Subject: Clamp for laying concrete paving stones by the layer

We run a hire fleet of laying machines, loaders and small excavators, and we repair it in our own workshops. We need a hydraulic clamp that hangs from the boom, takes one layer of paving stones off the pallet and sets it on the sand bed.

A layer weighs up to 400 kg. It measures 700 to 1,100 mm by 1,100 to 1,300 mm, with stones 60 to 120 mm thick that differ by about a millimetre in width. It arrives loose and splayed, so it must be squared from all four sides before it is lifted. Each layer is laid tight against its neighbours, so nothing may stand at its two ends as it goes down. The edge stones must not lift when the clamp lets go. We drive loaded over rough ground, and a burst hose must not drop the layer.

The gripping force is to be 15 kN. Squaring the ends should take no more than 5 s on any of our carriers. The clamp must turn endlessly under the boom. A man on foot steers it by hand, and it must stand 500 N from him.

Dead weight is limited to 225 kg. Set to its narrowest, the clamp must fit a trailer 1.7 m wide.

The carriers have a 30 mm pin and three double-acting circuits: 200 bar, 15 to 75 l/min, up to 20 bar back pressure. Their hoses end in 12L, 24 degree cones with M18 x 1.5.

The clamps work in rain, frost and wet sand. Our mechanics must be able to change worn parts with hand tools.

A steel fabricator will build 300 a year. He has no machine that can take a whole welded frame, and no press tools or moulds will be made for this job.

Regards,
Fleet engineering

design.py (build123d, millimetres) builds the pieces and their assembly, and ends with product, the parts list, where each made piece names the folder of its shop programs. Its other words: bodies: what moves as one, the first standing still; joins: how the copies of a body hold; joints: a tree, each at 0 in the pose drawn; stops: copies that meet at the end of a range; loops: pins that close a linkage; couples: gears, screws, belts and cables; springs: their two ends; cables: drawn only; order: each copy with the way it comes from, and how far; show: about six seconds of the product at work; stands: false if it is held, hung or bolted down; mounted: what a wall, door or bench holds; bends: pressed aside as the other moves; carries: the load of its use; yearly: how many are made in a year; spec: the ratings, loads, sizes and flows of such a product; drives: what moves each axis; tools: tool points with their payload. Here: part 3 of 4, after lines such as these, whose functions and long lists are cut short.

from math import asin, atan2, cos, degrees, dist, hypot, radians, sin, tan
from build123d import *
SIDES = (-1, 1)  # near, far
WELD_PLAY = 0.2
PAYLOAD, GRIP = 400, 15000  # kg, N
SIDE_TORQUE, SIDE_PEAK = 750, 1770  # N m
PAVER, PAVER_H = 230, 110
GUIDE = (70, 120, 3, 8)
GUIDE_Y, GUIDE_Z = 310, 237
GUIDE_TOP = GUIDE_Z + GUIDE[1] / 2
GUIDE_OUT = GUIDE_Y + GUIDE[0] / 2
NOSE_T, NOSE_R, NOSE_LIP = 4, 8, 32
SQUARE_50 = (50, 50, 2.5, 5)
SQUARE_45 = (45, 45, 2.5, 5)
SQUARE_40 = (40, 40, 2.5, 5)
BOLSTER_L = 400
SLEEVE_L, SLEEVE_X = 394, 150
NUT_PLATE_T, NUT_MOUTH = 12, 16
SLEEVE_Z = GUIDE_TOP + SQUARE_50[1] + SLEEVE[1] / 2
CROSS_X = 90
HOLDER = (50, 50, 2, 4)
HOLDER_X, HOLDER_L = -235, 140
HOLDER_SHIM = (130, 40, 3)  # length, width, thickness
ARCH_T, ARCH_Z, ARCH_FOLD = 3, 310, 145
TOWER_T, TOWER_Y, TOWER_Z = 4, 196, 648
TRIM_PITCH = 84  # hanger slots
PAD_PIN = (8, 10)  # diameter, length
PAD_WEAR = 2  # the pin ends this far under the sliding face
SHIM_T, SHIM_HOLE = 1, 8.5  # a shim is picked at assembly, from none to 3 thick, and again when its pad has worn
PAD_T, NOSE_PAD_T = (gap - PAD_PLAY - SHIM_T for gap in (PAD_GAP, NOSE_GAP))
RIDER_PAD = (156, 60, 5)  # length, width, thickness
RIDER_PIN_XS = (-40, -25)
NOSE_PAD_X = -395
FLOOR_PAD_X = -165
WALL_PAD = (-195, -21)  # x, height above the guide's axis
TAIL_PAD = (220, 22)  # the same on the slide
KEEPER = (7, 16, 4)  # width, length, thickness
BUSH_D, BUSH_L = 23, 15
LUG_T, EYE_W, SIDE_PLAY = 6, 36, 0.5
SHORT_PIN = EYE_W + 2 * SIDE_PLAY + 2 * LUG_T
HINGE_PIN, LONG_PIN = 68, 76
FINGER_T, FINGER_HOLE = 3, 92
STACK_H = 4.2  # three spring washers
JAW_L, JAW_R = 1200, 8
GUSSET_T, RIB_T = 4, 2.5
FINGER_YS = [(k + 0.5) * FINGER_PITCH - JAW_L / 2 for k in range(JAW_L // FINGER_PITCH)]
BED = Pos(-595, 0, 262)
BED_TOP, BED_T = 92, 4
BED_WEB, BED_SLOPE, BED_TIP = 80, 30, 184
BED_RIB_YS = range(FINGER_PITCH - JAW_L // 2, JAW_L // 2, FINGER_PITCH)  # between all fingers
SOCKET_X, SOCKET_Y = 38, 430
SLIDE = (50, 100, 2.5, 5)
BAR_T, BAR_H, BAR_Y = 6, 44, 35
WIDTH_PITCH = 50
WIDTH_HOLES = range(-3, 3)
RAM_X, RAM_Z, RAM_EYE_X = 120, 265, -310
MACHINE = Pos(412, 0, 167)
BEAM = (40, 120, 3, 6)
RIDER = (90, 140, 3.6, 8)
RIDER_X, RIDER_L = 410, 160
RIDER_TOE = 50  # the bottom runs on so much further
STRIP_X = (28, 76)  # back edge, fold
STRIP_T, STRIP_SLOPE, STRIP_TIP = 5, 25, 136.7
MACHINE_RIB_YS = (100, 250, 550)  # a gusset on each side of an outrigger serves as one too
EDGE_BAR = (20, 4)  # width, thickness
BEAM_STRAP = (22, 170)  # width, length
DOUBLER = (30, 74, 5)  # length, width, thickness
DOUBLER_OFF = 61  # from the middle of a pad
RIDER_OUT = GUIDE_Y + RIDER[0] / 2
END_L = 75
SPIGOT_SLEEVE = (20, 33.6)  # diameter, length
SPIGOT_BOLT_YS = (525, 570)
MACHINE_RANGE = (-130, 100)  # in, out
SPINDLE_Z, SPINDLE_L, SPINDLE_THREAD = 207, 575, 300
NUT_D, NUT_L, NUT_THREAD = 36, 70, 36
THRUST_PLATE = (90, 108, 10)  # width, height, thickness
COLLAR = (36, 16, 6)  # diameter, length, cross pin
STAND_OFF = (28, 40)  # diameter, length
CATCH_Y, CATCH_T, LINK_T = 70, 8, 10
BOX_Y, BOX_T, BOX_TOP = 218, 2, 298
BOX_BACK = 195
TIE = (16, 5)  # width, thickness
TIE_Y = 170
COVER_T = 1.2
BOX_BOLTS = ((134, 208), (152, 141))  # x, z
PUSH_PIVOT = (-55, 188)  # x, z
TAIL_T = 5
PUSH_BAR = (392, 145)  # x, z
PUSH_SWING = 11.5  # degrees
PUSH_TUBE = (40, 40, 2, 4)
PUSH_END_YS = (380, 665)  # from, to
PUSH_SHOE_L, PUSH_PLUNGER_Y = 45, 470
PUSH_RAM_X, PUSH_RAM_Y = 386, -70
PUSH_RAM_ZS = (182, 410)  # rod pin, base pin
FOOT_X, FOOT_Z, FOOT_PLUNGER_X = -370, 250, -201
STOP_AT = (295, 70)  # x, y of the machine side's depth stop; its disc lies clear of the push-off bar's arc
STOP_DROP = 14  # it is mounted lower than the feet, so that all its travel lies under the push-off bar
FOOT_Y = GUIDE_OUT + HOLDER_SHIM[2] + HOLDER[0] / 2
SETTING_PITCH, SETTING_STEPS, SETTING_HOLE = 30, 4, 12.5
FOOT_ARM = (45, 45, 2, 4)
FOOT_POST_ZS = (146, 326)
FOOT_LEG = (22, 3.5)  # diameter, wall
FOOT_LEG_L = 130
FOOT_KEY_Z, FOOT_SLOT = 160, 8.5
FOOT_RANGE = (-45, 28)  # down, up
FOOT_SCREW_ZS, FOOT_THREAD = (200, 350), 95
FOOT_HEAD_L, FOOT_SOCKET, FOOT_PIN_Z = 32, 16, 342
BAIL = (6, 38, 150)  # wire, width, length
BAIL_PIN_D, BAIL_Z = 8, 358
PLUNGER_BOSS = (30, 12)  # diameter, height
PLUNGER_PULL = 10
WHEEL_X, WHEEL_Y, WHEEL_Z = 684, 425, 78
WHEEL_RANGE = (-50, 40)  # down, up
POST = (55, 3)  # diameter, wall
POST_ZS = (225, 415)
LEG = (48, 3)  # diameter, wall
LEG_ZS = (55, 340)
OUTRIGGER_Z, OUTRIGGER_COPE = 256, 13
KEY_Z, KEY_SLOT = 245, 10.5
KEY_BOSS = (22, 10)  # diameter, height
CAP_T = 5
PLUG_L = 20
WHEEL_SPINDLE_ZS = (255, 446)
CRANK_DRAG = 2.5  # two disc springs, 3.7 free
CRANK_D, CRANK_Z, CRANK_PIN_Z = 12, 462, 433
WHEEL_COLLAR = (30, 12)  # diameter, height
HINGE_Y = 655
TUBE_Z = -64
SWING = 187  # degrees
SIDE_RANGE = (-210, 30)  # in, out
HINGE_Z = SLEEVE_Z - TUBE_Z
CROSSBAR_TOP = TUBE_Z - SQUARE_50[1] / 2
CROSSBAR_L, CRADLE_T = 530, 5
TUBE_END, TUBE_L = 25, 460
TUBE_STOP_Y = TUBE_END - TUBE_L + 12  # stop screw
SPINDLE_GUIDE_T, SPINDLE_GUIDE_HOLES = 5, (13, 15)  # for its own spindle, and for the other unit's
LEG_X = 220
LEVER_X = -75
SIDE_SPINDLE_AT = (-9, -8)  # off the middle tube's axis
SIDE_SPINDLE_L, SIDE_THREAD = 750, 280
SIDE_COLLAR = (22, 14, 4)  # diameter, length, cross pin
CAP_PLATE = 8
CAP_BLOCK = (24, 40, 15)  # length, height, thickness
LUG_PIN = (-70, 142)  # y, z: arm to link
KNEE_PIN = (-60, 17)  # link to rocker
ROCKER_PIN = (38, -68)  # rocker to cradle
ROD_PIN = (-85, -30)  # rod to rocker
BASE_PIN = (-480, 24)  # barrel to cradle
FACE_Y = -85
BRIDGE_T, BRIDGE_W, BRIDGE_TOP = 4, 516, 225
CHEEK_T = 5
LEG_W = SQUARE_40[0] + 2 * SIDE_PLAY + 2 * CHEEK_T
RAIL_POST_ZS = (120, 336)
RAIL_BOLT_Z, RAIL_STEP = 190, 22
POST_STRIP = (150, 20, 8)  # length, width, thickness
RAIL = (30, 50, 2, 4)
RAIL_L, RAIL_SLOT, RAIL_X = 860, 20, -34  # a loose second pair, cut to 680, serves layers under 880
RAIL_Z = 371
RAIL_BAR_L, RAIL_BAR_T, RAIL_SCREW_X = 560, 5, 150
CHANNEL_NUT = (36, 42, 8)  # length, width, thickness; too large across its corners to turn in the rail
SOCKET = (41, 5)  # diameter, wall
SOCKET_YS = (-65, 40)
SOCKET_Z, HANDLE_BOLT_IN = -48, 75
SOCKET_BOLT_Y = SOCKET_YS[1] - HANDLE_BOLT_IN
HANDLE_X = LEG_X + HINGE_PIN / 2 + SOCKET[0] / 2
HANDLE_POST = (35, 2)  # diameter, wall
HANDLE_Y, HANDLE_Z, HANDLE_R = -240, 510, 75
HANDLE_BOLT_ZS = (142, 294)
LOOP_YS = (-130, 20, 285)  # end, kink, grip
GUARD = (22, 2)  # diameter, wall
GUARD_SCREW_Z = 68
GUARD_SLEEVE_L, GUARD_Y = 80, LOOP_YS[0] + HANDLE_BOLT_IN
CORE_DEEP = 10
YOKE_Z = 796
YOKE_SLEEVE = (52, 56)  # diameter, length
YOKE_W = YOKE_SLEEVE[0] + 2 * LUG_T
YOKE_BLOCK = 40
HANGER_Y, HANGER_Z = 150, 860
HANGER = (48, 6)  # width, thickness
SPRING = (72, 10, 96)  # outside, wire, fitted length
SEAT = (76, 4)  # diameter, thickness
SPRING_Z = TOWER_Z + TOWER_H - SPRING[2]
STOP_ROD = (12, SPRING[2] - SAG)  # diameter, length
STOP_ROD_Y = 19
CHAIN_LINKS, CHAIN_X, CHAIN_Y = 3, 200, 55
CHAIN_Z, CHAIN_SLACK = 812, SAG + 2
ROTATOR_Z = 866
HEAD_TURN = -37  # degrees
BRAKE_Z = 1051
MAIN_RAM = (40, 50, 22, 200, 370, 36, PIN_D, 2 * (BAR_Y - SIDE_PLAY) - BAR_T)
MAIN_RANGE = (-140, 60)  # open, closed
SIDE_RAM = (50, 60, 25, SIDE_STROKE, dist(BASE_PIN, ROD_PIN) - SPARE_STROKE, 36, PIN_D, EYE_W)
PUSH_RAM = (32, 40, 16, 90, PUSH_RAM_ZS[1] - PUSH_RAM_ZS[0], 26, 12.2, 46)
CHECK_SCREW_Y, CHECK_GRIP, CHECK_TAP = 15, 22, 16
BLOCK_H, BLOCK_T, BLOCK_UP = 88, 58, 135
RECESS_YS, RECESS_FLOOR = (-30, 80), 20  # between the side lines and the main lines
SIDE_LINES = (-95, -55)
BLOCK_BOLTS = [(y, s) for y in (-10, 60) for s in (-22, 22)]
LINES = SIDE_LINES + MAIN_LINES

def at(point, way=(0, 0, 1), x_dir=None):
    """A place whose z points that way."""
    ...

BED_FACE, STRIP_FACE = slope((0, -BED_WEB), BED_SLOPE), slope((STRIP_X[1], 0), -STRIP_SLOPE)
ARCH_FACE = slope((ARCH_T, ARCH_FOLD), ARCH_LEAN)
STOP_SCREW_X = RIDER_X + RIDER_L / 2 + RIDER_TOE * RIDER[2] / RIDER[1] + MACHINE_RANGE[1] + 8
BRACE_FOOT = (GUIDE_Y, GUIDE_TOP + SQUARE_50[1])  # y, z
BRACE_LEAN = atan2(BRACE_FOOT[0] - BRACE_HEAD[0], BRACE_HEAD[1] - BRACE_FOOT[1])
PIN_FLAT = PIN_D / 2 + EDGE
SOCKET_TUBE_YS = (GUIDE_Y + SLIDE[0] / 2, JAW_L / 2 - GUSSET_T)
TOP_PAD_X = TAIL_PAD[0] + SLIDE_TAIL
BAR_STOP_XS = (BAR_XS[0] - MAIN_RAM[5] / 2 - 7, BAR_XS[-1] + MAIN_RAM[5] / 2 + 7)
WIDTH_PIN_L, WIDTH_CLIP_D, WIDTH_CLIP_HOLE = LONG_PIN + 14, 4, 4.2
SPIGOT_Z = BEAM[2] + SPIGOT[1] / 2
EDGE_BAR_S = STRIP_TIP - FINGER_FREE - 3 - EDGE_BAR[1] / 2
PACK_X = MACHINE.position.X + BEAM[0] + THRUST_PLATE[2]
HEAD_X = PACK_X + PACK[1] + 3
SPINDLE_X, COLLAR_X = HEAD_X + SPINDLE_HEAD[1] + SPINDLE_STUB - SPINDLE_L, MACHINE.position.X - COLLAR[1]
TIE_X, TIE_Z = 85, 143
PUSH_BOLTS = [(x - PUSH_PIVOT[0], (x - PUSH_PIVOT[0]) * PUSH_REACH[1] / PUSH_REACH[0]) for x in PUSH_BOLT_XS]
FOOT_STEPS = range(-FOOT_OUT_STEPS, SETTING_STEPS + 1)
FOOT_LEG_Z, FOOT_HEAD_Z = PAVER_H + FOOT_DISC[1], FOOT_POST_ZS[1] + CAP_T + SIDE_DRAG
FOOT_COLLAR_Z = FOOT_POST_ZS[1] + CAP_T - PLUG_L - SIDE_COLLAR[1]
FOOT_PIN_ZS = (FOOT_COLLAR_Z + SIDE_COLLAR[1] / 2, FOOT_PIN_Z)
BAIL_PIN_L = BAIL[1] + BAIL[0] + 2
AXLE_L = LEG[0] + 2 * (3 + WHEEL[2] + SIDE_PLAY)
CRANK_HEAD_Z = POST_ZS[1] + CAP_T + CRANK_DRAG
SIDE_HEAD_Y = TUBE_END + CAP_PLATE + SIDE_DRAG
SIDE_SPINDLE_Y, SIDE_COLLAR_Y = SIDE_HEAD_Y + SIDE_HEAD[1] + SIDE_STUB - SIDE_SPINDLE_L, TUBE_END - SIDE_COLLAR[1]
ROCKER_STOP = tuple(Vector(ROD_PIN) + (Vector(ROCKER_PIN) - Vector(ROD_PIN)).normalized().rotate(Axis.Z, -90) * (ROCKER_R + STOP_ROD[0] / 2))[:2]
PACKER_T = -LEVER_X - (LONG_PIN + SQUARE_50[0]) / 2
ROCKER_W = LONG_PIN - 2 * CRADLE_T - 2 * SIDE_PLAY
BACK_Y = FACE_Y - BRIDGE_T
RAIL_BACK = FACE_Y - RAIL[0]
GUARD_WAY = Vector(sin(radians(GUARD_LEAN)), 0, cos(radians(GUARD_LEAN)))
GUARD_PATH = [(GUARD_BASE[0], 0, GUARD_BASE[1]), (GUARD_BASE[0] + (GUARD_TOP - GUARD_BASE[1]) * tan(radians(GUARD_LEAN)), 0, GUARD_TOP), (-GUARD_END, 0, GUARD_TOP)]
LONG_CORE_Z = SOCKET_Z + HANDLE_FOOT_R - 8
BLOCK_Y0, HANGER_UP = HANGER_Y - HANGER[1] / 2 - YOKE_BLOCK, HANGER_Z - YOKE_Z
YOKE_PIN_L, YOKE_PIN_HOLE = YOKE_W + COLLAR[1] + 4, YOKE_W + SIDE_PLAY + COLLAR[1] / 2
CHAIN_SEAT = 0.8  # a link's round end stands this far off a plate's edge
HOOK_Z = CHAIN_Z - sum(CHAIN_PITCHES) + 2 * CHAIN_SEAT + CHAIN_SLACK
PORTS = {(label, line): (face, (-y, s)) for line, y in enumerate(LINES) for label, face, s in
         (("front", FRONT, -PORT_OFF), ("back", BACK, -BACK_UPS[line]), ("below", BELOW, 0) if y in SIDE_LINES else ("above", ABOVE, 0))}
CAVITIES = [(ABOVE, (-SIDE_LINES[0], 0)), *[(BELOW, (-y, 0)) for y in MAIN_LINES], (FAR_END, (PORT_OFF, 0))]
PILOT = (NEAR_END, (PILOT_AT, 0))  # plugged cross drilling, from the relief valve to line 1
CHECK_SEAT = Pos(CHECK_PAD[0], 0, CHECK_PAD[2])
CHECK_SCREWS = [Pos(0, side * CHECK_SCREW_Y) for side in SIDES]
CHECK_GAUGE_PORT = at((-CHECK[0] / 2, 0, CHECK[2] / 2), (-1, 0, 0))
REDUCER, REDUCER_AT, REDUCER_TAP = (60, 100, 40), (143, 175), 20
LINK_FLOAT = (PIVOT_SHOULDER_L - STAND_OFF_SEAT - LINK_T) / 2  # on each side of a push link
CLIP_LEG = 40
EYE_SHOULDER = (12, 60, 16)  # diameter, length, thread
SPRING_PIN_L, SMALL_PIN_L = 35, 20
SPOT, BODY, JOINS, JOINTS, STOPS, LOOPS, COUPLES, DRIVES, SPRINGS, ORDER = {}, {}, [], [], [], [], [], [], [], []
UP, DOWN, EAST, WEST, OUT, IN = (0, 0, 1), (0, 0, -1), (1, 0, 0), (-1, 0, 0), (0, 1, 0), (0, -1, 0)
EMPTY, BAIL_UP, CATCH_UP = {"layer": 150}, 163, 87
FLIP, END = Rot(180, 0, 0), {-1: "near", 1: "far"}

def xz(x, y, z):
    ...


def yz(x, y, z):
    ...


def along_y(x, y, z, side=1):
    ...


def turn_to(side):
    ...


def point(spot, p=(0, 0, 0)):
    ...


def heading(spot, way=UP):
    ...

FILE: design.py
class Bench:
    """A sub-assembly. Its copies go on in the order in which they are put; places and ways are given in its own frame."""

    def __init__(self, name, body, frame=Location()):
        self.name, self.body, self.frame, self.steps = name, body, frame, []

    def name_copy(self, piece, spot, body=None):
        name = f"{piece}-{sum(n.rpartition('-')[0] == piece for n in SPOT) + 1}"
        SPOT[name], BODY[name] = self.frame * spot, body or self.body
        return name

    def step(self, names, way, travel):
        if isinstance(way, list):
            self.steps.append({"put": names, "path": [heading(self.frame, move) for move in way]})
        else:
            self.steps.append({"put": names, "from": heading(self.frame, way) if way else heading(SPOT[names[0]]), "travel": travel})

    def put(self, piece, spot, way=None, travel=60, body=None, **joins):
        """One copy, from that way or along its own z; weld=[...], press=[...] and linked=[...] join it to others."""
        name = self.name_copy(piece, spot, body)
        self.step([name], way, travel)
        JOINS.extend([name, other, how] for how, others in joins.items() for other in others)
        return name

    def put_all(self, piece, spots, travel=40):
        names = [self.name_copy(piece, spot) for spot in spots]
        self.step(names, None, travel)
        return names

    def put_unit(self, parts, way, travel):
        """The parts (piece, place, body) of one bought unit."""
        names = [self.name_copy(*part) for part in parts]
        self.step(names, way, travel)
        return names

    def take(self, other, way, travel=0):
        ORDER.append({"group": other.name, "steps": other.steps})
        self.step(["@" + other.name], way, travel)

    def bolt(self, screw, locknut, spot, grip, body=None):
        self.put(screw, spot, travel=grip + 25, body=body)
        self.put(locknut, spot * Pos(0, 0, -grip) * FLIP, travel=20, body=body)

    def keeper(self, lug, centre, way, length):
        self.put("Pin keeper", at(centre, way, UP) * Pos(PIN_FLAT + WELD_PLAY + KEEPER[0] / 2, 0, (length + KEEPER[2]) / 2), travel=8, weld=[lug])

    def pin(self, piece, centre, way, length, body=None):
        spot = at(centre, way, UP) * Pos(0, 0, length / 2)
        self.put(piece, spot, travel=length + 2, body=body)
        self.put("Pin washer", spot * Pos(0, 0, -length) * FLIP, travel=4, body=body)
        self.put("Pin screw", spot * Pos(0, 0, -length - 2) * FLIP, travel=18, body=body)

    def bushes(self, boss, length):
        for spot in (Pos(0, 0, length - BUSH_L), Pos(0, 0, BUSH_L) * FLIP):
            self.put("Wrapped bush", self.frame.inverse() * SPOT[boss] * spot, travel=BUSH_L + 2, press=[boss])

    def fingers(self, piece, face, t, tip, ys):
        """Each leaf is held by one screw, three spring washers and a locknut."""
        holes = [face * Pos(y, FINGER_HOLE - tip) for y in ys]
        leaves = self.put_all(piece, [h * Pos(0, 0, t) for h in holes], 15)
        self.put_all("Finger screw", [h * Pos(0, 0, t + FINGER_T) for h in holes], 35)
        self.put_all("Spring washers", [h * FLIP for h in holes], 20)
        self.put_all("Locknut M10", [h * FLIP * Pos(0, 0, STACK_H) for h in holes], 20)
        return leaves

    def pad(self, piece, thick, spot, wall, way, travel, xs=(0,)):
        """A pad on its shim on a tube's wall, and the spring pins that are driven in from the wall's other side."""
        self.put("Rider shim" if piece == "Rider pad" else "Slide shim", spot * Pos(0, 0, SHIM_T / 2), way, travel)
        pad = self.put(piece, spot * Pos(0, 0, SHIM_T), way, travel)
        for x in xs:
            self.put("Pad pin", spot * Pos(x, 0, min(SHIM_T + thick - PAD_WEAR, PAD_PIN[1] - NOSE_T)) * FLIP, travel=15, press=[pad, wall])

    def cross_pin(self, piece, spot, *parts, body=None):
        """A spring pin along a place's y, through a hub and its shaft."""
        length = SPRING_PIN_L if piece == "Spring pin" else SMALL_PIN_L
        self.put(piece, spot * xz(0, length / 2, 0), travel=45, body=body, press=parts)

    def plunger(self, boss, body=None):
        spot = self.frame.inverse() * SPOT[boss] * Pos(0, 0, PLUNGER_BOSS[1])
        return self.put_unit([("Plunger body", spot, BODY[boss]), ("Plunger pin", spot, body or BODY[boss])], None, 30)

    def cylinder(self, kind, ram, base, eye, pin_way, barrel_body, rod_body, way, travel):
        axis = (Vector(eye) - Vector(base)).normalized()
        spots = [at(p, axis.cross(Vector(pin_way)), axis) for p in (base, eye)]
        return self.put_unit([(f"{kind} barrel", spots[0], barrel_body), (f"{kind} gland", spots[0], barrel_body), (f"{kind} rod", spots[1], rod_body)], way, travel)


def joint(name, kind, on_body, moves, spot, way=UP, **more):
    JOINTS.append({"name": name, "type": kind, "on": on_body, "moves": moves, "at": point(spot), "axis": heading(spot, way), **more})


def stop(name, value, *between):
    STOPS.append({"joint": name, "at": value, "between": list(between)})


def plunger_joint(name, parts):
    joint(name, "slide", BODY[parts[0]], BODY[parts[1]], SPOT[parts[0]], range=[0, PLUNGER_PULL], holds_by="hand")
    for value in (0, PLUNGER_PULL):
        stop(name, value, *parts)


# Frame: one MAG weldment
frame = Bench("frame", "frame")
guides = {s: frame.put("Guide", Pos(0, s * GUIDE_Y, GUIDE_Z)) for s in SIDES}
cross = frame.put("Cross beam", along_y(CROSS_X, 0, SPINDLE_Z), DOWN, 80, weld=guides.values())
spindle_nut = frame.put("Spindle nut", at((CROSS_X - NUT_L / 2, 0, SPINDLE_Z), EAST), travel=80, weld=[cross])
ram_lugs = [frame.put("Cylinder lug", xz(RAM_X, s * BAR_Y, RAM_Z), UP, weld=[cross]) for s in SIDES]
frame.keeper(ram_lugs[0], (RAM_X, 0, RAM_Z), IN, LONG_PIN)
OUTER_SLEEVE_Y = HINGE_Y + SIDE_RANGE[1] + TUBE_STOP_Y + 8
noses, bolsters, holders, holder_bosses, middle_sleeves, outer_sleeves = {}, {}, {}, {}, [], {}
for s in SIDES:
    noses[s] = frame.put("Nose", Pos(0, s * GUIDE_Y, GUIDE_TOP), UP, 90, weld=[guides[s]])
    shim = frame.put("Holder shim", xz(HOLDER_X + HOLDER_L / 2, s * (GUIDE_OUT + HOLDER_SHIM[2] / 2), FOOT_Z), (0, s, 0), weld=[guides[s]])
    holders[s] = frame.put("Foot holder", at((HOLDER_X, s * FOOT_Y, FOOT_Z), (0, s, 0), EAST), weld=[shim])
    holder_bosses[s] = frame.put("Plunger boss", at((FOOT_PLUNGER_X, s * (FOOT_Y + HOLDER[1] / 2), FOOT_Z), (0, s, 0), EAST), weld=[holders[s]])
    bolsters[s] = frame.put("Bolster", Pos(0, s * GUIDE_Y, GUIDE_TOP + SQUARE_50[1] / 2), weld=[guides[s]])
    middle_sleeves.append(frame.put("Carrier sleeve", along_y(0, s * NUT_PLATE_T / 2, SLEEVE_Z, s), weld=[bolsters[s]]))
    outer_sleeves[s] = frame.put("Outer sleeve", along_y(-s * SLEEVE_X, s * OUTER_SLEEVE_Y, SLEEVE_Z, s), weld=[bolsters[s]])
nut_plate = frame.put("Nut plate", xz(0, 0, SLEEVE_Z), UP, 80, weld=middle_sleeves)
arches = [frame.put(piece, turn_to(s) * Pos(BOLSTER_L / 2, 0, ARCH_Z), (s, 0, 0), weld=bolsters.values()) for s, piece in zip(SIDES, ("Valve arch", "Plain arch"))]
frame.put("Chain hook", xz(CHAIN_X, CHAIN_Y, HOOK_Z), EAST, weld=[arches[1]])
towers = {}
for s in SIDES:
    slant = Pos(0, s * BRACE_FOOT[0], BRACE_FOOT[1]) * Rot(s * degrees(BRACE_LEAN), 0, 0)
    braces = [frame.put("Arch brace", slant * turn_to(end) * xz(BOLSTER_L / 2, 0, 0), (0, s, 0), weld=[leg, bolsters[s]]) for end, leg in zip(SIDES, arches)]
    towers[s] = frame.put("Tower plate", turn_to(s) * Pos(0, TOWER_Y, TOWER_Z), (0, s, 1), weld=arches + braces)
    for end in SIDES:
        frame.put("Tower rib", turn_to(s) * yz(end * TRIM_PITCH / 2, TOWER_Y, TOWER_Z), (0, -s, 0), 90, weld=[towers[s]])

clamp = Bench("clamp", "frame")
clamp.take(frame, UP, 100)
# Only the near guide has side pads. It steers both jaws, and the far one lets them float sideways.
for wall in SIDES:
    spot = at((WALL_PAD[0], wall * (GUIDE[0] / 2 - GUIDE[2]) - GUIDE_Y, GUIDE_Z + WALL_PAD[1]), (0, -wall, 0))
    clamp.pad("Slide pad", PAD_T, spot, guides[-1], WEST, 120)

# Main cylinder with its holding valve
ram = Bench("main cylinder", "frame")
main_ram = ram.cylinder("Main", MAIN_RAM, (RAM_X, 0, RAM_Z), (RAM_EYE_X, 0, RAM_Z), IN, "frame", "main rod", WEST, 60)
check = ram.put("Check valve", SPOT[main_ram[0]] * CHECK_SEAT)
for spot in CHECK_SCREWS:
    ram.put("Block screw", SPOT[check] * spot * Pos(0, 0, CHECK_GRIP))
ram.put("Port plug", SPOT[check] * CHECK_GAUGE_PORT, travel=20)
clamp.take(ram, WEST, 350)
clamp.pin("Long pin", (RAM_X, 0, RAM_Z), IN, LONG_PIN)
joint("main jaw", "slide", "frame", "main rod", Pos(RAM_EYE_X, 0, RAM_Z), EAST, range=MAIN_RANGE, after=EMPTY)
for value, end in zip(MAIN_RANGE, main_ram[1::-1]):
    stop("main jaw", value, main_ram[2], end)
DRIVES.append({"joint": "main jaw", "by": main_ram[::2], "rated": GRIP, "peak": 17500, "speed": 130})

# Bedding-side jaw
bedding = Bench("bedding jaw", "bedding jaw")
bed_beam = bedding.put("Bedding beam", BED)
ribs, slides, socket_bosses = {}, {}, {}
for y in sorted(BED_RIB_YS, key=abs):
    piece = "Slide rib" if abs(abs(y) - GUIDE_Y) < SLIDE[0] / 2 else "Bedding rib"
    ribs[y] = bedding.put(piece, BED * xz(0, y, 0), IN if y < 0 else OUT, JAW_L / 2 - abs(y) + 10, weld=[bed_beam])
for s in SIDES:
    slides[s] = bedding.put("Slide", Pos(0, s * GUIDE_Y, GUIDE_Z), UP, 90, weld=[bed_beam, ribs[min(ribs, key=lambda y: abs(y - s * GUIDE_Y))]])
    spot = BED * along_y(SOCKET_X, s * SOCKET_TUBE_YS[0], -BED_T - SQUARE_50[1] / 2, s) * FLIP
    socket = bedding.put("Socket tube", spot, (0, s, 0), 280, weld=[slides[s], *[ribs[y] for y in ribs if s * y > GUIDE_Y]])
    bedding.put("Bedding gusset", BED * xz(0, s * (JAW_L - GUSSET_T) / 2, 0), (0, s, 0), weld=[bed_beam, socket])
    socket_bosses[s] = bedding.put("Plunger boss", BED * Pos(SOCKET_X, s * SOCKET_Y, -BED_T), weld=[bed_beam])
draw_bars = [bedding.put("Draw bar", BED * xz(0, s * BAR_Y, 0), UP, 70, weld=[bed_beam]) for s in SIDES]
socket_plungers = {s: bedding.plunger(socket_bosses[s], f"{END[s]} socket plunger") for s in SIDES}

bed_fingers = bedding.fingers("Finger", BED * BED_FACE.location, BED_T, BED_TIP, FINGER_YS)
for s in SIDES:
    faces = [(TOP_PAD_X, 0, SLIDE[1] / 2, UP), (TAIL_PAD[0], 0, -SLIDE[1] / 2, DOWN), *[(TAIL_PAD[0], way * SLIDE[0] / 2, TAIL_PAD[1], (0, way, 0)) for way in SIDES if s < 0]]
    for x, y, z, face in faces:
        spot = at((x, s * GUIDE_Y + y, GUIDE_Z + z), face)
        bedding.put("Slide shim", spot * Pos(0, 0, SHIM_T / 2), travel=10)
        pad = bedding.put("Slide pad", spot * Pos(0, 0, SHIM_T), travel=10)
        bedding.put("Pad pin", spot * Pos(0, 0, SHIM_T + PAD_T - PAD_WEAR - PAD_PIN[1]), travel=15, press=[pad, slides[s]])
clamp.take(bedding, WEST, 820)
for s in SIDES:
    clamp.pad("Nose pad", NOSE_PAD_T, Pos(NOSE_PAD_X, s * GUIDE_Y, GUIDE_TOP) * FLIP, noses[s], WEST, 80)
    clamp.pad("Slide pad", PAD_T, Pos(FLOOR_PAD_X, s * GUIDE_Y, GUIDE_Z - GUIDE[1] / 2 + GUIDE[2]), guides[s], WEST, 80)
bar_stops = [clamp.put("Short screw", BED * at((x, BAR_T / 2 - BAR_Y, RAM_Z - BED.position.Z), OUT), [(0, 9, 0), (0, 0, -60)], body="bedding jaw") for x in BAR_STOP_XS]
width_pin = clamp.put("Width pin", at((RAM_EYE_X, -LONG_PIN / 2, RAM_Z), IN, EAST), travel=100, body="width pin")
width_clip = clamp.put("Width clip", Pos(RAM_EYE_X, LONG_PIN / 2 + WIDTH_CLIP_D, RAM_Z), body="width clip")
CLIP_OUT = CLIP_LEG + BAR_H / 2 + 1
WIDTH_RANGE = [-WIDTH_HOLES[-1] * WIDTH_PITCH, -WIDTH_HOLES[0] * WIDTH_PITCH]
joint("width pin", "slide", "main rod", "width pin", SPOT[width_pin], range=[0, WIDTH_PIN_L + 5], after={"width clip": CLIP_OUT}, holds_by=[width_clip, draw_bars[1]], comes_out=True)
joint("width clip", "slide", "width pin", "width clip", SPOT[width_clip], range=[0, CLIP_OUT], holds_by=[width_clip, width_pin], comes_out=True)
FEET_IN = {f"{END[s]} {name}": value for s in SIDES for name, value in (("foot bail", BAIL_UP), ("foot plunger", PLUNGER_PULL), ("foot reach", SETTING_STEPS * SETTING_PITCH))}
joint("bedding width", "slide", "main rod", "bedding jaw", Pos(RAM_EYE_X, 0, RAM_Z), EAST, range=WIDTH_RANGE, after={**EMPTY, **FEET_IN, "width pin": WIDTH_PIN_L + 5}, holds_by=[width_pin, draw_bars[0]])
for value, screw in zip(WIDTH_RANGE, reversed(bar_stops)):
    stop("bedding width", value, screw, main_ram[2])
for s in SIDES:
    plunger_joint(f"{END[s]} socket plunger", socket_plungers[s])


def foot_post(bench, axis, arm):
    """Post and cap of a depth foot, on their arm."""
    post = bench.put("Foot post", axis * Pos(0, 0, FOOT_POST_ZS[0]) * Rot(0, 0, 90), WEST, weld=[arm])
    return post, bench.put("Foot cap", axis * Pos(0, 0, FOOT_POST_ZS[1]), weld=[post])


def depth_foot(bench, name, axis, post, cap, side, raised=0):
    """Screw, bail and leg of a depth foot; the bail hangs on that side."""
    travel = [v - raised for v in FOOT_RANGE]
    radius = FOOT_ARM[3]
    over, drop = FOOT_ARM[0] / 2 - radius, BAIL_Z - FOOT_Z - FOOT_ARM[1] / 2 + radius
    lean = degrees(atan2(over, drop) + asin((radius + BAIL[0] / 2 + 0.02) / hypot(over, drop)))
    pivot, turning = Pos(0, 0, BAIL_Z) * Rot(side * lean, 0, 0), f"{name} screw"
    spindle = Bench(turning, turning, axis)
    screw = spindle.put("Foot screw", Pos(0, 0, FOOT_SCREW_ZS[0]))
    collar = spindle.put("Side collar", Pos(0, 0, FOOT_COLLAR_Z))
    spindle.cross_pin("Small spring pin", Pos(0, 0, FOOT_PIN_ZS[0]), collar, screw)
    bench.take(spindle, DOWN, 220)
    drag = bench.put("Side drag", axis * Pos(0, 0, FOOT_POST_ZS[1] + CAP_T), body=turning)
    crank = Bench(f"{name} head", turning, axis)
    head = crank.put("Foot head", Pos(0, 0, FOOT_HEAD_Z))
    pin = crank.put("Bail pin", pivot * at((-BAIL_PIN_L / 2, 0, 0), EAST), body=f"{name} bail")
    crank.put("Bail", pivot, (0, side, 0), body=f"{name} bail", weld=[pin])
    bench.take(crank, UP, 200)
    bench.cross_pin("Small spring pin", axis * Pos(0, 0, FOOT_PIN_Z), head, screw, body=turning)
    leg = Bench(f"{name} leg", f"{name} leg", axis * Pos(0, 0, raised))
    disc = leg.put("Foot disc", Pos(0, 0, PAVER_H))
    tube = leg.put("Foot leg", along_y(0, 0, FOOT_LEG_Z), weld=[disc])
    leg_nut = leg.put("Foot nut", Pos(0, 0, FOOT_LEG_Z + FOOT_LEG_L), weld=[tube])
    bench.take(leg, DOWN, 130)
    key = bench.put("Pad pin", axis * at((0, FOOT_LEG[0] / 2 - FOOT_LEG[1] + 1, FOOT_KEY_Z), OUT), travel=15, press=[post])
    unlocked = {**EMPTY, f"{name} bail": BAIL_UP}
    joint(f"{name} depth", "slide", BODY[post], leg.body, axis * Pos(0, 0, FOOT_KEY_Z), range=travel, after=unlocked)
    joint(turning, "hinge", BODY[post], turning, axis * Pos(0, 0, FOOT_POST_ZS[1]), DOWN, range=[v / 1.75 * 360 for v in travel], after=unlocked, holds_by=[drag, cap])
    joint(f"{name} bail", "hinge", turning, f"{name} bail", axis * pivot, (side, 0, 0), range=[0, BAIL_UP], slack=True)
    COUPLES.append({"follows": f"{name} depth", "drive": turning, "ratio": 1.75 / 360, "between": [leg_nut, screw]})
    for value in travel:
        stop(f"{name} depth", value, tube, key)


# Bedding-side depth feet. They reach out for wide layers once the jaw has been opened.
FOOT_REACH = [k * SETTING_PITCH for k in (FOOT_STEPS[0], FOOT_STEPS[-1])]
for s in SIDES:
    name, axis = f"{END[s]} foot", Pos(FOOT_X, s * FOOT_Y)
    foot = Bench(name, name)
    foot_slide = foot.put("Foot slide", axis * Pos(0, 0, FOOT_Z))
    post, cap = foot_post(foot, axis, foot_slide)
    depth_foot(foot, name, axis, post, cap, s)
    clamp.steps.insert(1, {"put": ["@" + name], "from": WEST, "travel": 320})
    ORDER.append({"group": name, "steps": foot.steps})
    foot_plunger = clamp.plunger(holder_bosses[s], f"{name} plunger")
    plunger_joint(f"{name} plunger", foot_plunger)
    freed = {**EMPTY, "main jaw": MAIN_RANGE[0], f"{name} bail": BAIL_UP, f"{name} plunger": PLUNGER_PULL}
    joint(f"{name} reach", "slide", "frame", name, SPOT[foot_slide], EAST, range=FOOT_REACH, after=freed, holds_by=[foot_plunger[1], foot_slide], comes_out=True)
    stop(f"{name} reach", FOOT_REACH[1], post, holders[s])

# Machine-side jaw
machine = Bench("machine jaw", "machine jaw")
BEAM_X, BEAM_Z = MACHINE.position.X + BEAM[0] / 2, MACHINE.position.Z + BEAM[1] / 2
middle = machine.put("Middle beam", along_y(BEAM_X, 0, BEAM_Z))
riders = {s: machine.put("Rider", Pos(RIDER_X, s * GUIDE_Y, GUIDE_Z), (0, s, 0), weld=[middle]) for s in SIDES}
outers = {s: machine.put("Outer beam", along_y(BEAM_X, s * RIDER_OUT, BEAM_Z, s), (0, s, 0), weld=[riders[s]]) for s in SIDES}
finger_strip = machine.put("Finger strip", MACHINE, DOWN, weld=[middle, *outers.values(), *riders.values()])
edge_bar = machine.put("Edge bar", MACHINE * STRIP_FACE.location * xz(0, -EDGE_BAR_S, -EDGE_BAR[0] / 2), EAST, weld=[finger_strip])
machine.put("Thrust plate", yz(PACK_X - THRUST_PLATE[2] / 2, 0, BEAM_Z), weld=[middle])
machine.put("Stand-off", at((MACHINE.position.X + BEAM[0], CATCH_Y, SPINDLE_Z), EAST), weld=[middle])
STOP_AXIS = Pos(*STOP_AT, -STOP_DROP)
stop_post = foot_post(machine, STOP_AXIS, machine.put("Stop arm", STOP_AXIS * Pos(0, 0, FOOT_Z), WEST, weld=[middle]))
PUSH_FORK, PIVOT_Y = PUSH_RAM[7] / 2 + SIDE_PLAY + LUG_T / 2, RIDER_OUT + TAIL_T
OUTRIGGER_SIDES = [WHEEL_Y + side * (SQUARE_50[0] + GUSSET_T) / 2 for side in SIDES]
box_sides, post_caps, gussets = [], {}, {}
for s in SIDES:
    for x, way in ((-DOUBLER_OFF, 1), (RIDER_TOE + DOUBLER_OFF, -1)):
        machine.put("Rider doubler", Pos(RIDER_X + x, s * GUIDE_Y, GUIDE_Z + way * (RIDER[1] + DOUBLER[2]) / 2), (0, 0, way), 20, weld=[riders[s]])
    machine.put("Beam strap", MACHINE * Pos(STRIP_X[0] - BEAM_STRAP[0] / 2, s * GUIDE_Y, -STRIP_T / 2), DOWN, 20, weld=[middle, riders[s], outers[s]])
    for y in (*MACHINE_RIB_YS, *OUTRIGGER_SIDES):
        gussets[s, y] = machine.put("Strip rib" if y in MACHINE_RIB_YS else "Machine gusset", MACHINE * xz(0, s * y, 0), EAST, weld=[middle if y < GUIDE_Y else outers[s], finger_strip, edge_bar])
    tail = machine.put("Tail", xz(PUSH_PIVOT[0], s * (RIDER_OUT + TAIL_T / 2), PUSH_PIVOT[1]), WEST, 90, weld=[riders[s]])
    machine.put("Stand-off", at((PUSH_PIVOT[0], s * PIVOT_Y, PUSH_PIVOT[1]), (0, s, 0)), weld=[tail])
    machine.put("Mast", MACHINE * xz(0, PUSH_RAM_Y + s * PUSH_FORK, 0), UP, weld=[middle])
    box_sides.append(machine.put("Box side", MACHINE * xz(0, s * BOX_Y, 0), EAST, weld=[middle]))
    outrigger = machine.put("Outrigger", Pos(WHEEL_X, s * WHEEL_Y, OUTRIGGER_Z) * turn_to(-1), EAST, weld=[outers[s], *[gussets[s, y] for y in OUTRIGGER_SIDES]])
    wheel_post = machine.put("Wheel post", along_y(WHEEL_X, s * WHEEL_Y, POST_ZS[0], -s), EAST, weld=[outrigger])
    machine.put("Key boss", at((WHEEL_X, s * (WHEEL_Y - POST[0] / 2), KEY_Z), (0, -s, 0)), weld=[wheel_post])
    post_caps[s] = machine.put("Post cap", Pos(WHEEL_X, s * WHEEL_Y, POST_ZS[1]), weld=[wheel_post])
TIES = [MACHINE * Pos(TIE_X, 0, BOX_TOP + TIE[1] / 2), MACHINE * at((BOX_BACK + TIE[1] / 2, 0, TIE_Z), EAST, DOWN)]
for spot in TIES:
    machine.put("Box tie", spot, weld=box_sides)
for s in SIDES:
    for x, y, z in ((0, 0, 1), (RIDER_TOE, 0, -1), *[(0, way, 0) for way in SIDES if s < 0]):
        spot = at((RIDER_X + x, s * GUIDE_Y + y * (RIDER[0] / 2 - RIDER[2]), GUIDE_Z + z * (RIDER[1] / 2 - RIDER[2])), (0, -y, -z), WEST if z < 0 else EAST)
        machine.pad("Rider pad", RIDER_PAD[2], spot, riders[s], WEST, RIDER_L + RIDER_TOE, RIDER_PIN_XS)
machine.fingers("Finger", MACHINE * STRIP_FACE.location, STRIP_T, STRIP_TIP, FINGER_YS)
reducer = machine.put("Reducing valve", MACHINE * xz(REDUCER_AT[0], BOX_T / 2 - BOX_Y, REDUCER_AT[1]), [(0, 60, 0), (0, 0, 40), (200, 0, 0)])
for x, z in BOX_BOLTS:
    machine.put("Rail bolt", MACHINE * xz(x, -BOX_Y - BOX_T / 2, z), travel=25)

# Bolt-on jaw ends
for s in SIDES:
    end = Bench(f"{END[s]} jaw end", "machine jaw")
    end_beam = end.put("End beam", along_y(BEAM_X, s * JAW_L / 2, BEAM_Z, s))
    spigot = end.put("Spigot", along_y(BEAM_X, s * JAW_L / 2, MACHINE.position.Z + SPIGOT_Z, s), (0, -s, 0), 80, weld=[end_beam])
    for y in SPIGOT_BOLT_YS:
        end.put("Spigot sleeve", at((BEAM_X - SPIGOT_SLEEVE[1] / 2, s * y, MACHINE.position.Z + SPIGOT_Z), EAST), weld=[spigot])
    end.put("End cap", xz(BEAM_X, s * (JAW_L / 2 + END_L - BEAM[2] / 2), BEAM_Z), (0, s, 0), weld=[end_beam])
    end_strip = end.put("End strip", MACHINE * Pos(0, s * (JAW_L + END_L) / 2), DOWN, weld=[end_beam])
    for piece, y in (("Strip rib", GUSSET_T / 2), ("Machine gusset", END_L - GUSSET_T / 2)):
        end.put(piece, MACHINE * xz(0, s * (JAW_L / 2 + y), 0), EAST, weld=[end_beam, end_strip])
    end.fingers("Wide finger", MACHINE * Pos(0, s * (JAW_L + END_L) / 2) * STRIP_FACE.location, STRIP_T, STRIP_TIP, [0])
    machine.take(end, (0, s, 0), 120)
    for y in SPIGOT_BOLT_YS:
        machine.bolt("Spigot bolt", "Locknut M10", MACHINE * at((0, s * y, SPIGOT_Z), WEST), BEAM[0])

# Width spindle with its spring pack and catch
SPINDLE = at((0, 0, SPINDLE_Z), EAST, UP)
spindle = Bench("main spindle", "main spindle", SPINDLE)
main_spindle = spindle.put("Main spindle", Pos(0, 0, SPINDLE_X))
main_head = spindle.put("Main head", Pos(0, 0, HEAD_X), weld=[main_spindle])
spindle.put("Washer M20", Pos(0, 0, HEAD_X - 3), DOWN, SPINDLE_L)
spindle.put("Spring pack", Pos(0, 0, PACK_X), DOWN, SPINDLE_L)
machine.take(spindle, EAST, SPINDLE_L)
collar = machine.put("Main collar", SPINDLE * Pos(0, 0, COLLAR_X), WEST, SPINDLE_L, body="main spindle")
machine.cross_pin("Spring pin", SPINDLE * Pos(0, 0, COLLAR_X + COLLAR[1] / 2), collar, main_spindle, body="main spindle")
CATCH_X = MACHINE.position.X + BEAM[0] + STAND_OFF[1]
catch = machine.put("Catch", yz(CATCH_X + CATCH_T / 2, CATCH_Y, SPINDLE_Z), body="catch")
catch_drag = machine.put("Crank drag", yz(CATCH_X + CATCH_T, CATCH_Y, SPINDLE_Z))
machine.put("Shoulder screw", yz(CATCH_X + CATCH_T + CRANK_DRAG, CATCH_Y, SPINDLE_Z))
joint("machine width", "slide", "frame", "machine jaw", Pos(RIDER_X, 0, GUIDE_Z), EAST, range=MACHINE_RANGE, after={**EMPTY, "catch": CATCH_UP})
joint("main spindle", "hinge", "machine jaw", "main spindle", SPINDLE * Pos(0, 0, PACK_X), range=[v / 2.5 * 360 for v in MACHINE_RANGE], after={**EMPTY, "catch": CATCH_UP})
joint("catch", "hinge", "machine jaw", "catch", SPOT[catch], DOWN, range=[0, CATCH_UP], holds_by=[catch_drag, catch])
stop("catch", 0, catch, main_head)
stop("catch", CATCH_UP, catch, gussets[1, MACHINE_RIB_YS[0]])
COUPLES.append({"follows": "machine width", "drive": "main spindle", "ratio": 2.5 / 360, "between": [spindle_nut, main_spindle]})

depth_foot(machine, "depth stop", STOP_AXIS, *stop_post, 1, STOP_DROP)

# Wheels
for s in SIDES:
    name, axis = f"{END[s]} wheel", Pos(WHEEL_X, s * WHEEL_Y)
    screw = Bench(f"{name} spindle", f"{name} crank", axis)
    wheel_spindle = screw.put("Wheel spindle", Pos(0, 0, WHEEL_SPINDLE_ZS[0]))
    screw.put("Wheel collar", Pos(0, 0, POST_ZS[1] + CAP_T - PLUG_L - WHEEL_COLLAR[1]), weld=[wheel_spindle])
    machine.take(screw, DOWN, 260)
    crank = Bench(f"{name} crank", f"{name} crank", axis)
    head = crank.put("Crank head", Pos(0, 0, CRANK_HEAD_Z))
    crank.put("Crank", Pos(0, 0, CRANK_Z), WEST, weld=[head])
    drag = machine.put("Crank drag", axis * Pos(0, 0, POST_ZS[1] + CAP_T), body=crank.body)
    machine.take(crank, UP, 40)
    machine.cross_pin("Spring pin", axis * Pos(0, 0, CRANK_PIN_Z), head, wheel_spindle, body=crank.body)
    leg = Bench(f"{name} leg", f"{name} leg", axis)
    leg_tube = leg.put("Wheel leg", along_y(0, 0, WHEEL_Z, -s))
    leg_nut = leg.put("Leg nut", Pos(0, 0, LEG_ZS[1]), weld=[leg_tube])
    leg.put("Axle", xz(0, 0, WHEEL_Z), travel=AXLE_L, weld=[leg_tube])
    for way, which in zip((s, -s), ("outer", "inner")):
        hub = at((0, way * LEG[0] / 2, WHEEL_Z), (0, way, 0))
        leg.put("Washer M20", hub)
        wheel = leg.put("Wheel", hub * Pos(0, 0, 3 + SIDE_PLAY / 2), body=f"{END[s]} {which} wheel")
        leg.put("Pin washer", hub * Pos(0, 0, (AXLE_L - LEG[0]) / 2))
        leg.put("Pin screw", hub * Pos(0, 0, (AXLE_L - LEG[0]) / 2 + 2))
        joint(BODY[wheel], "hinge", leg.body, BODY[wheel], SPOT[wheel])
    machine.take(leg, DOWN, 140)
    key = machine.put("Stop screw", axis * at((0, -s * (POST[0] / 2 + KEY_BOSS[1]), KEY_Z), (0, -s, 0)), travel=20)
    joint(f"{name} height", "slide", "machine jaw", leg.body, axis * Pos(0, 0, KEY_Z), range=WHEEL_RANGE)
    joint(f"{name} crank", "hinge", "machine jaw", crank.body, axis * Pos(0, 0, POST_ZS[1]), DOWN, range=[v / 2 * 360 for v in WHEEL_RANGE], holds_by=[drag, post_caps[s]])
    COUPLES.append({"follows": f"{name} height", "drive": f"{name} crank", "ratio": 2 / 360, "between": [leg_nut, wheel_spindle]})
    for value in WHEEL_RANGE:
        stop(f"{name} height", value, leg_tube, key)

# Push-off
push = Bench("push-off", "push-off")
LINK_Y = PIVOT_Y + STAND_OFF[1] + LINK_FLOAT + LINK_T / 2
push_bar = push.put("Push bar", at((PUSH_BAR[0], 0, PUSH_BAR[1]), WEST, OUT))
push_bosses = {}
for s in SIDES:
    push.put("Push lug", xz(PUSH_RAM_X, PUSH_RAM_Y + s * PUSH_FORK, PUSH_RAM_ZS[0]), UP, weld=[push_bar])
    push.put("Link lug", xz(PUSH_PIVOT[0], s * (LINK_Y + (LINK_T + LUG_T) / 2), PUSH_PIVOT[1]), WEST, weld=[push_bar])
    push_bosses[s] = push.put("Plunger boss", at((PUSH_BAR[0] - PUSH_TUBE[0] / 2, s * PUSH_PLUNGER_Y, PUSH_BAR[1]), WEST, OUT), weld=[push_bar])
for s in SIDES:
    name = f"{END[s]} push end"
    push.put("Push link", xz(PUSH_PIVOT[0], s * LINK_Y, PUSH_PIVOT[1]), (0, -s, 0))
    for x, z in PUSH_BOLTS:
        push.bolt("Link bolt", "Locknut M8", at((PUSH_PIVOT[0] + x, s * (LINK_Y + LINK_T / 2 + LUG_T), PUSH_PIVOT[1] + z), (0, s, 0)), LINK_T + LUG_T)
    end = Bench(name, name)
    push_end = end.put("Push end", along_y(PUSH_BAR[0], s * PUSH_END_YS[0], PUSH_BAR[1], s))
    shoe = end.put("Push shoe", along_y(PUSH_BAR[0], s * (PUSH_END_YS[1] - PUSH_SHOE_L / 2), PUSH_BAR[1]), (0, s, 0), weld=[push_end])
    push.take(end, (0, s, 0), 130)
    end_plunger = push.plunger(push_bosses[s], f"{name} plunger")
    plunger_joint(f"{name} plunger", end_plunger)
    joint(name, "slide", "push-off", name, SPOT[push_end], EAST, range=[-SETTING_STEPS * SETTING_PITCH, 0], after={f"{name} plunger": PLUNGER_PULL}, holds_by=[end_plunger[1], push_end], comes_out=True)
    stop(name, -SETTING_STEPS * SETTING_PITCH, shoe, push_bar)
machine.take(push, DOWN, 200)
for way in SIDES:  # shims locate the near link, and the far one floats on its screw
    machine.put("Pivot shims", at((PUSH_PIVOT[0], way * (LINK_T + SIDE_PLAY) / 2 - LINK_Y, PUSH_PIVOT[1]), (0, way, 0)), WEST, 45)
for s in SIDES:
    machine.put("Pivot screw", at((PUSH_PIVOT[0], s * (LINK_Y + LINK_T / 2 + LINK_FLOAT), PUSH_PIVOT[1]), (0, s, 0)))
PUSH_EYE, PUSH_BASE = ((PUSH_RAM_X, PUSH_RAM_Y, z) for z in PUSH_RAM_ZS)
push_ram = machine.cylinder("Push", PUSH_RAM, PUSH_BASE, PUSH_EYE, IN, "push barrel", "push rod", WEST, 80)
for eye, body in ((PUSH_BASE, "machine jaw"), (PUSH_EYE, "push-off")):
    machine.bolt("Eye screw", "Locknut M10", at(eye, IN) * Pos(0, 0, PUSH_FORK + LUG_T / 2), EYE_SHOULDER[1], body)
joint("push-off", "hinge", "machine jaw", "push-off", Pos(PUSH_PIVOT[0], 0, PUSH_PIVOT[1]), OUT, range=[0, PUSH_SWING], after=EMPTY)
joint("push barrel", "hinge", "machine jaw", "push barrel", Pos(PUSH_BASE), OUT)
joint("push rod", "slide", "push barrel", "push rod", Pos(PUSH_EYE), DOWN)
LOOPS.append({"between": ["push rod", "push-off"], "at": PUSH_EYE, "axis": OUT})
DRIVES.append({"joint": "push-off", "by": push_ram[::2], "rated": 1000, "peak": 1400, "speed": 19})
machine.put("Box cover", MACHINE, (1, 0, 1))
for spot in TIES:
    for s in SIDES:
        machine.put("Cover screw", spot * Pos(0, s * TIE_Y, TIE[1] / 2 + COVER_T), travel=15)

clamp.take(machine, EAST, 750)
for s in SIDES:
    spot = Pos(STOP_SCREW_X, s * GUIDE_Y, GUIDE_TOP)
    end_stop = clamp.put("Stop screw", spot, travel=25)
    clamp.put("Locknut M10", spot * Pos(0, 0, -GUIDE[2]) * FLIP, [(0, 0, -20), (50, 0, 0)])
stop("machine width", MACHINE_RANGE[0], riders[1], bolsters[1])
stop("machine width", MACHINE_RANGE[1], riders[1], end_stop)

# Side units. The far one is the near one turned half round, so that their cylinders pass each other.
side_rams = {}

for s in SIDES:
    name, unit = END[s], Pos(0, s * HINGE_Y, HINGE_Z) * turn_to(s)
    carrier = Bench(f"{name} carrier", f"{name} carrier", unit)
    crossbar = carrier.put("Crossbar", Pos(0, 0, CROSSBAR_TOP - SQUARE_50[1] / 2))
    cradles = {way: carrier.put("Cradle", yz(LEVER_X + way * (LONG_PIN - CRADLE_T) / 2, 0, 0), UP, weld=[crossbar]) for way in SIDES}
    rocker_stop = carrier.put("Stop rod", yz(LEVER_X - STOP_ROD[1] / 2, *ROCKER_STOP), travel=90, weld=cradles.values())
    for p in (ROCKER_PIN, BASE_PIN):
        carrier.keeper(cradles[1], (LEVER_X, *p), EAST, LONG_PIN)
    tubes = {}
    for way in SIDES:
        packer = carrier.put("Packer", yz(LEVER_X + way * (LONG_PIN + PACKER_T) / 2, 0, CROSSBAR_TOP), UP, weld=[cradles[way], crossbar])
        tubes[way] = carrier.put("Carrier tube", along_y(LEVER_X + way * SLEEVE_X / 2, 0, TUBE_Z), weld=[crossbar, packer])
    spindle_guide = carrier.put("Spindle guide", xz(0, (NUT_PLATE_T + SPINDLE_GUIDE_T) / 2 - HINGE_Y - SIDE_RANGE[0], TUBE_Z), weld=[tubes[1]])
    sockets = {}
    for leg in SIDES:
        _, outer = (carrier.put("Hinge bracket", yz(leg * (LEG_X + way * (HINGE_PIN - LUG_T) / 2), 0, 0), UP, weld=[crossbar]) for way in SIDES)
        carrier.keeper(outer, (leg * LEG_X, 0, 0), (leg, 0, 0), HINGE_PIN)
        sockets[leg] = carrier.put("Handle socket", at((leg * HANDLE_X, SOCKET_YS[0], SOCKET_Z), OUT, EAST), (leg, 0, 0), weld=[outer])
    guard = Pos(s * HANDLE_X, GUARD_Y) * turn_to(s)
    guard_lug = carrier.put("Guard lug", guard * xz(0, 0, SOCKET_Z), (s, 0, 0), weld=[sockets[s]])
    guard_sleeve = guard * at(GUARD_PATH[0], GUARD_WAY, (0, s, 0))
    carrier.put("Guard sleeve", guard_sleeve, weld=[guard_lug])

    link = Bench(f"{name} link", f"{name} link", unit)
    knee, lug = (Vector(LEVER_X, *p) for p in (KNEE_PIN, LUG_PIN))
    web = link.put("Link web", at((knee + lug) / 2, Vector(EAST).cross(lug - knee), EAST))
    for boss in [link.put("Link boss", at(p, EAST) * Pos(0, 0, -EYE_W / 2), weld=[web]) for p in (knee, lug)]:
        link.bushes(boss, EYE_W)
    rocker = Bench(f"{name} rocker", f"{name} rocker", unit)
    boss = rocker.put("Rocker boss", at((LEVER_X - ROCKER_W / 2, *ROCKER_PIN), EAST))
    rocker_plates = [rocker.put("Rocker plate", yz(LEVER_X + way * (SHORT_PIN - LUG_T) / 2, 0, 0), (way, 0, 0), weld=[boss]) for way in SIDES]
    for p in (KNEE_PIN, ROD_PIN):
        rocker.keeper(rocker_plates[0], (LEVER_X, *p), WEST, SHORT_PIN)
    rocker.bushes(boss, ROCKER_W)
    rocker.take(link, UP, 60)
    rocker.pin("Short pin", knee, WEST, SHORT_PIN)
    side_rams[s] = rocker.cylinder("Side", SIDE_RAM, (LEVER_X, *BASE_PIN), (LEVER_X, *ROD_PIN), WEST, f"{name} barrel", f"{name} rod", IN, 60)
    rocker.pin("Short pin", (LEVER_X, *ROD_PIN), WEST, SHORT_PIN)
    carrier.take(rocker, UP, 120)
    for p in (ROCKER_PIN, BASE_PIN):
        carrier.pin("Long pin", (LEVER_X, *p), EAST, LONG_PIN)

    arm = Bench(f"{name} arm", f"{name} arm", unit)
    bridge = arm.put("Bridge", Pos())
    bridge_tube = arm.put("Bridge tube", Pos(0, BACK_Y - SQUARE_45[0] / 2, BRIDGE_TOP - SQUARE_45[1] / 2), IN, weld=[bridge])
    arm_lugs = [arm.put("Arm lug", yz(LEVER_X + way * (SHORT_PIN - LUG_T) / 2, 0, 0), DOWN, weld=[bridge_tube]) for way in SIDES]
    arm.keeper(arm_lugs[0], lug, WEST, SHORT_PIN)
    bosses = []
    for leg in SIDES:
        cheeks = [arm.put("Leg cheek", yz(leg * (LEG_X + way * (LEG_W - CHEEK_T) / 2), 0, 0), (leg, 0, 0), 80, weld=[bridge, *[bridge_tube] * (way < 0)]) for way in SIDES]
        bosses.append(arm.put("Hinge boss", at((leg * (LEG_X - LEG_W / 2), 0, 0), (leg, 0, 0)), weld=cheeks))
    for boss in bosses:
        arm.bushes(boss, LEG_W)
    rail = Bench(f"{name} rail", f"{name} arm", unit)
    rail_bar = rail.put("Rail bar", Pos())
    for leg in SIDES:
        spot = at((leg * LEG_X, BACK_Y - SQUARE_40[0] / 2, RAIL_POST_ZS[0]), IN, UP)
        rail_post = rail.put("Rail post", spot, DOWN, weld=[rail_bar])
        rail.put("Post strip", spot * Pos(0, 0, SQUARE_40[2] + (POST_STRIP[2] - SQUARE_40[1]) / 2), DOWN, POST_STRIP[0] + 5, weld=[rail_post])
    rail.put("Rail", Pos(s * RAIL_X, FACE_Y, RAIL_Z), OUT)
    for leg in SIDES:
        rail.put("Channel nut", xz(leg * RAIL_SCREW_X, RAIL_BACK + RAIL[2] + CHANNEL_NUT[2] / 2, RAIL_Z), (leg, 0, 0), RAIL_L / 2)
        rail.put("Rail bolt", xz(leg * RAIL_SCREW_X, RAIL_BACK - RAIL_BAR_T, RAIL_Z), travel=25)
    arm.take(rail, UP, 115)
    for leg in SIDES:
        arm.put("Rail bolt", at((leg * LEG_X, FACE_Y, RAIL_BOLT_Z), OUT), travel=25)
    carrier.take(arm, UP, 80)
    for way in SIDES:  # rings picked to suit locate one leg, and the other floats in its fork
        carrier.put("Shim ring", at((LEG_X + way * (HINGE_PIN / 2 - LUG_T), 0, 0), (-way, 0, 0)), OUT, 45)
    for leg in SIDES:
        carrier.pin("Hinge pin", (leg * LEG_X, 0, 0), (leg, 0, 0), HINGE_PIN)
    carrier.pin("Short pin", lug, WEST, SHORT_PIN, arm.body)

    axis = at((SIDE_SPINDLE_AT[0], 0, TUBE_Z + SIDE_SPINDLE_AT[1]), OUT, EAST)
    cap = Bench(f"{name} cap", carrier.body, unit)
    cap_plate = cap.put("Spindle cap", xz(0, TUBE_END + CAP_PLATE / 2, TUBE_Z))
    cap.put("Cap block", yz(SQUARE_50[0] / 2 - SQUARE_50[2] - CAP_BLOCK[2] / 2, TUBE_END - CAP_BLOCK[0] / 2, TUBE_Z), IN, weld=[cap_plate])
    spindle = Bench(f"{name} spindle", f"{name} spindle", unit)
    side_spindle = spindle.put("Side spindle", axis * Pos(0, 0, SIDE_SPINDLE_Y))
    spindle.put("Side head", axis * Pos(0, 0, SIDE_HEAD_Y), weld=[side_spindle])
    drag = spindle.put("Side drag", axis * Pos(0, 0, TUBE_END + CAP_PLATE), IN, SIDE_SPINDLE_L)
    spindle.take(cap, IN, SIDE_SPINDLE_L)
    collar = spindle.put("Side collar", axis * Pos(0, 0, SIDE_COLLAR_Y), IN, SIDE_SPINDLE_L)
    spindle.cross_pin("Small spring pin", axis * Pos(0, 0, SIDE_COLLAR_Y + SIDE_COLLAR[1] / 2), collar, side_spindle)
    carrier.take(spindle, OUT, SIDE_SPINDLE_L)
    carrier.put("Pin screw", at((SQUARE_50[0] / 2, TUBE_END - CAP_BLOCK[0] / 2, TUBE_Z), EAST), travel=20)

    carrier.put("Guard", guard, tuple(Vector(s * GUARD_WAY.X, 0, GUARD_WAY.Z)), GUARD_SLEEVE_L + 5)
    carrier.put("Short screw", guard_sleeve * yz(GUARD[0] / 2 + 8, 0, GUARD_SCREW_Z), travel=15)
    carrier.put("Guard plug", guard * at(GUARD_PATH[-1], WEST, UP), travel=40)
    for leg in SIDES:
        side = Pos(leg * HANDLE_X, 0, 0)
        carrier.put("Handle foot", side, IN, 120)
        carrier.put("Short core", side * at((0, SOCKET_YS[1] - CORE_DEEP, SOCKET_Z), IN, EAST), OUT, 100)
        carrier.put("Long core", side * Pos(0, HANDLE_Y, LONG_CORE_Z), UP, 280)
        carrier.bolt("Socket bolt", "Locknut M8", side * Pos(0, SOCKET_BOLT_Y, SOCKET_Z + SOCKET[0] / 2), SOCKET[0])
        carrier.put("Handle post", side, UP, 260)
        for z in HANDLE_BOLT_ZS:
            carrier.bolt("Handle bolt", "Locknut M8", side * at((0, HANDLE_Y + HANDLE_POST[0] / 2, z), OUT), HANDLE_POST[0])
    loop = Bench(f"{name} loop", carrier.body, unit)
    loop.put("Handle loop", Pos())
    for leg in SIDES:
        loop.put("Short core", at((leg * HANDLE_X, LOOP_YS[0] + CORE_DEEP, HANDLE_Z), OUT, EAST), IN, 100)
    carrier.take(loop, OUT, 140)
    for leg in SIDES:
        top = Pos(leg * HANDLE_X, GUARD_Y, HANDLE_Z + HANDLE_POST[0] / 2)
        carrier.bolt("Guard bolt" if leg == s else "Handle bolt", "Locknut M8", top, HANDLE_POST[0] + GUARD[0] * (leg == s))
    clamp.take(carrier, (0, s, 0), 720)
    spot = unit * Pos(-SLEEVE_X, TUBE_STOP_Y, TUBE_Z + SQUARE_50[1] / 2)
    width_stop = clamp.put("Stop screw", spot, travel=25, body=carrier.body)
    clamp.put("Locknut M10", spot * Pos(0, 0, -SQUARE_50[2]) * FLIP, [(0, 0, -20), (0, -s * 50, 0)], body=carrier.body)

    joint(f"{name} width", "slide", "frame", carrier.body, unit * Pos(0, 0, TUBE_Z), OUT, range=SIDE_RANGE)
    joint(f"{name} spindle", "hinge", carrier.body, spindle.body, unit * axis, range=[v / 1.75 * 360 for v in SIDE_RANGE], holds_by=[drag, cap_plate])
    COUPLES.append({"follows": f"{name} width", "drive": f"{name} spindle", "ratio": 1.75 / 360, "between": [nut_plate, side_spindle]})
    stop(f"{name} width", SIDE_RANGE[0], spindle_guide, nut_plate)
    stop(f"{name} width", SIDE_RANGE[1], width_stop, outer_sleeves[s])
    joint(f"{name} arm", "hinge", carrier.body, arm.body, unit, WEST, range=[0, SWING])
    stop(f"{name} arm", 0, rocker_plates[0], rocker_stop)
    stop(f"{name} arm", SWING, side_rams[s][2], side_rams[s][1])
    joint(f"{name} link", "hinge", arm.body, link.body, unit * Pos(lug), WEST)
    joint(f"{name} rocker", "hinge", carrier.body, rocker.body, unit * Pos(LEVER_X, *ROCKER_PIN), WEST)
    joint(f"{name} barrel", "hinge", carrier.body, f"{name} barrel", unit * Pos(LEVER_X, *BASE_PIN), WEST)
    joint(f"{name} rod", "slide", f"{name} barrel", f"{name} rod", SPOT[side_rams[s][2]], EAST)
    for body, p in ((link.body, KNEE_PIN), (f"{name} rod", ROD_PIN)):
        LOOPS.append({"between": [body, rocker.body], "at": point(unit, (LEVER_X, *p)), "axis": EAST})
    # At 50 bar the linkage gives the rated torque with the rail at the stones, the peak 25 degrees before, and 100 N m with the arm up. The speed is the mean.
    DRIVES.append({"joint": f"{name} arm", "by": side_rams[s][::2], "rated": SIDE_TORQUE, "peak": SIDE_PEAK, "speed": 75})

# Valve block
valves = Bench("valve block", "frame", SPOT[arches[0]] * ARCH_FACE.location * Pos(0, BLOCK_UP))
valves.put("Valve block", Pos())
SIDE_ENDS, MAIN_ENDS = {"front": "Fitting", "back": "Side regulator", "below": "Side regulator"}, {"front": "Elbow", "back": "Fitting", "above": "Main regulator"}
FITTINGS = {(label, line): valves.put((SIDE_ENDS if LINES[line] in SIDE_LINES else MAIN_ENDS)[label], face.location * Pos(*spot), travel=20) for (label, line), (face, spot) in PORTS.items()}
for piece, (face, spot) in zip(("Relief valve", "Sequence valve", "Sequence valve", "Pressure valve", "Port plug"), (*CAVITIES, PILOT)):
    valves.put(piece, face.location * Pos(*spot), travel=50)
clamp.take(valves, tuple(heading(valves.frame)), 90)
for y, s in BLOCK_BOLTS:
    clamp.put("Block screw", valves.frame * Pos(-y, s, RECESS_FLOOR))
    clamp.put("Locknut M8", valves.frame * Pos(-y, s, -ARCH_T) * FLIP, [tuple(heading(valves.frame, (0, 0, -20))), (50, 0, 0), (0, 0, 300)])

# Suspension, rotator and carrier adapter
for s in SIDES:
    hanger = Bench(f"{END[s]} hanger", "yoke", Pos(0, s * HANGER_Y))
    hanger.put("Hanger", xz(0, 0, HANGER_Z))
    seat = Bench(f"{END[s]} seat", "yoke", hanger.frame)
    seat_plate = seat.put("Spring seat", Pos(0, 0, SPRING_Z - SEAT[1]))
    bump_stops = [seat.put("Stop rod", Pos(0, way * STOP_ROD_Y, SPRING_Z), weld=[seat_plate]) for way in SIDES]
    hanger.take(seat, UP, 180)
    spring = hanger.put("Damping spring", Pos(0, 0, SPRING_Z), UP, 180)
    clamp.take(hanger, [(0, 0, -75), (0, -s * HANGER_Y, 0), (0, 0, 320)])
    SPRINGS.append({"copy": spring, "from": ["yoke", point(SPOT[spring])], "to": ["frame", point(SPOT[spring], (0, 0, SPRING[2]))]})
yoke = Bench("yoke", "yoke")
yoke_parts = [yoke.put("Yoke sleeve", Pos(0, 0, YOKE_Z - YOKE_SLEEVE[1] / 2) * Rot(0, 0, 90))]
yoke_parts += [yoke.put("Yoke block", xz(0, s * (BLOCK_Y0 + YOKE_BLOCK / 2), HANGER_Z)) for s in SIDES]
for s in SIDES:
    yoke_plate = yoke.put("Yoke plate", yz(s * (YOKE_W - LUG_T) / 2, 0, YOKE_Z), (s, 0, 0), weld=yoke_parts)
chain_arm = yoke.put("Chain arm", xz(CHAIN_X, CHAIN_Y, CHAIN_Z), EAST, weld=[yoke_plate])
HEAD = Rot(0, 0, HEAD_TURN)
rotator = yoke.put_unit([("Rotator housing", HEAD * Pos(0, 0, ROTATOR_Z), "head"), ("Rotator shaft", Pos(0, 0, ROTATOR_Z), "yoke")], UP, 120)
YOKE_PIN = at((YOKE_W / 2, 0, YOKE_Z), EAST, UP)
yoke_pin = yoke.put("Yoke pin", YOKE_PIN, travel=YOKE_PIN_L + 2)
yoke_collar = yoke.put("Main collar", YOKE_PIN * Pos(0, 0, -YOKE_PIN_HOLE - COLLAR[1] / 2), WEST, 25)
yoke.cross_pin("Spring pin", YOKE_PIN * Pos(0, 0, -YOKE_PIN_HOLE), yoke_collar, yoke_pin)
clamp.take(yoke, UP, 130)
for s in SIDES:
    spot = at((0, s * (HANGER_Y + HANGER[1] / 2), HANGER_Z), (0, s, 0))
    clamp.put("Washer M16", spot, travel=10, body="yoke")
    clamp.put("Hanger bolt", spot * Pos(0, 0, 3), body="yoke")
chain = clamp.put("Adjusting chain", Pos(CHAIN_X, CHAIN_Y, CHAIN_Z + CHAIN_SEAT), body="yoke", linked=[chain_arm])
clamp.steps[-1] = {"put": [chain], "in_place": "threaded"}
BRAKE = HEAD * at((0, 0, BRAKE_Z), IN)
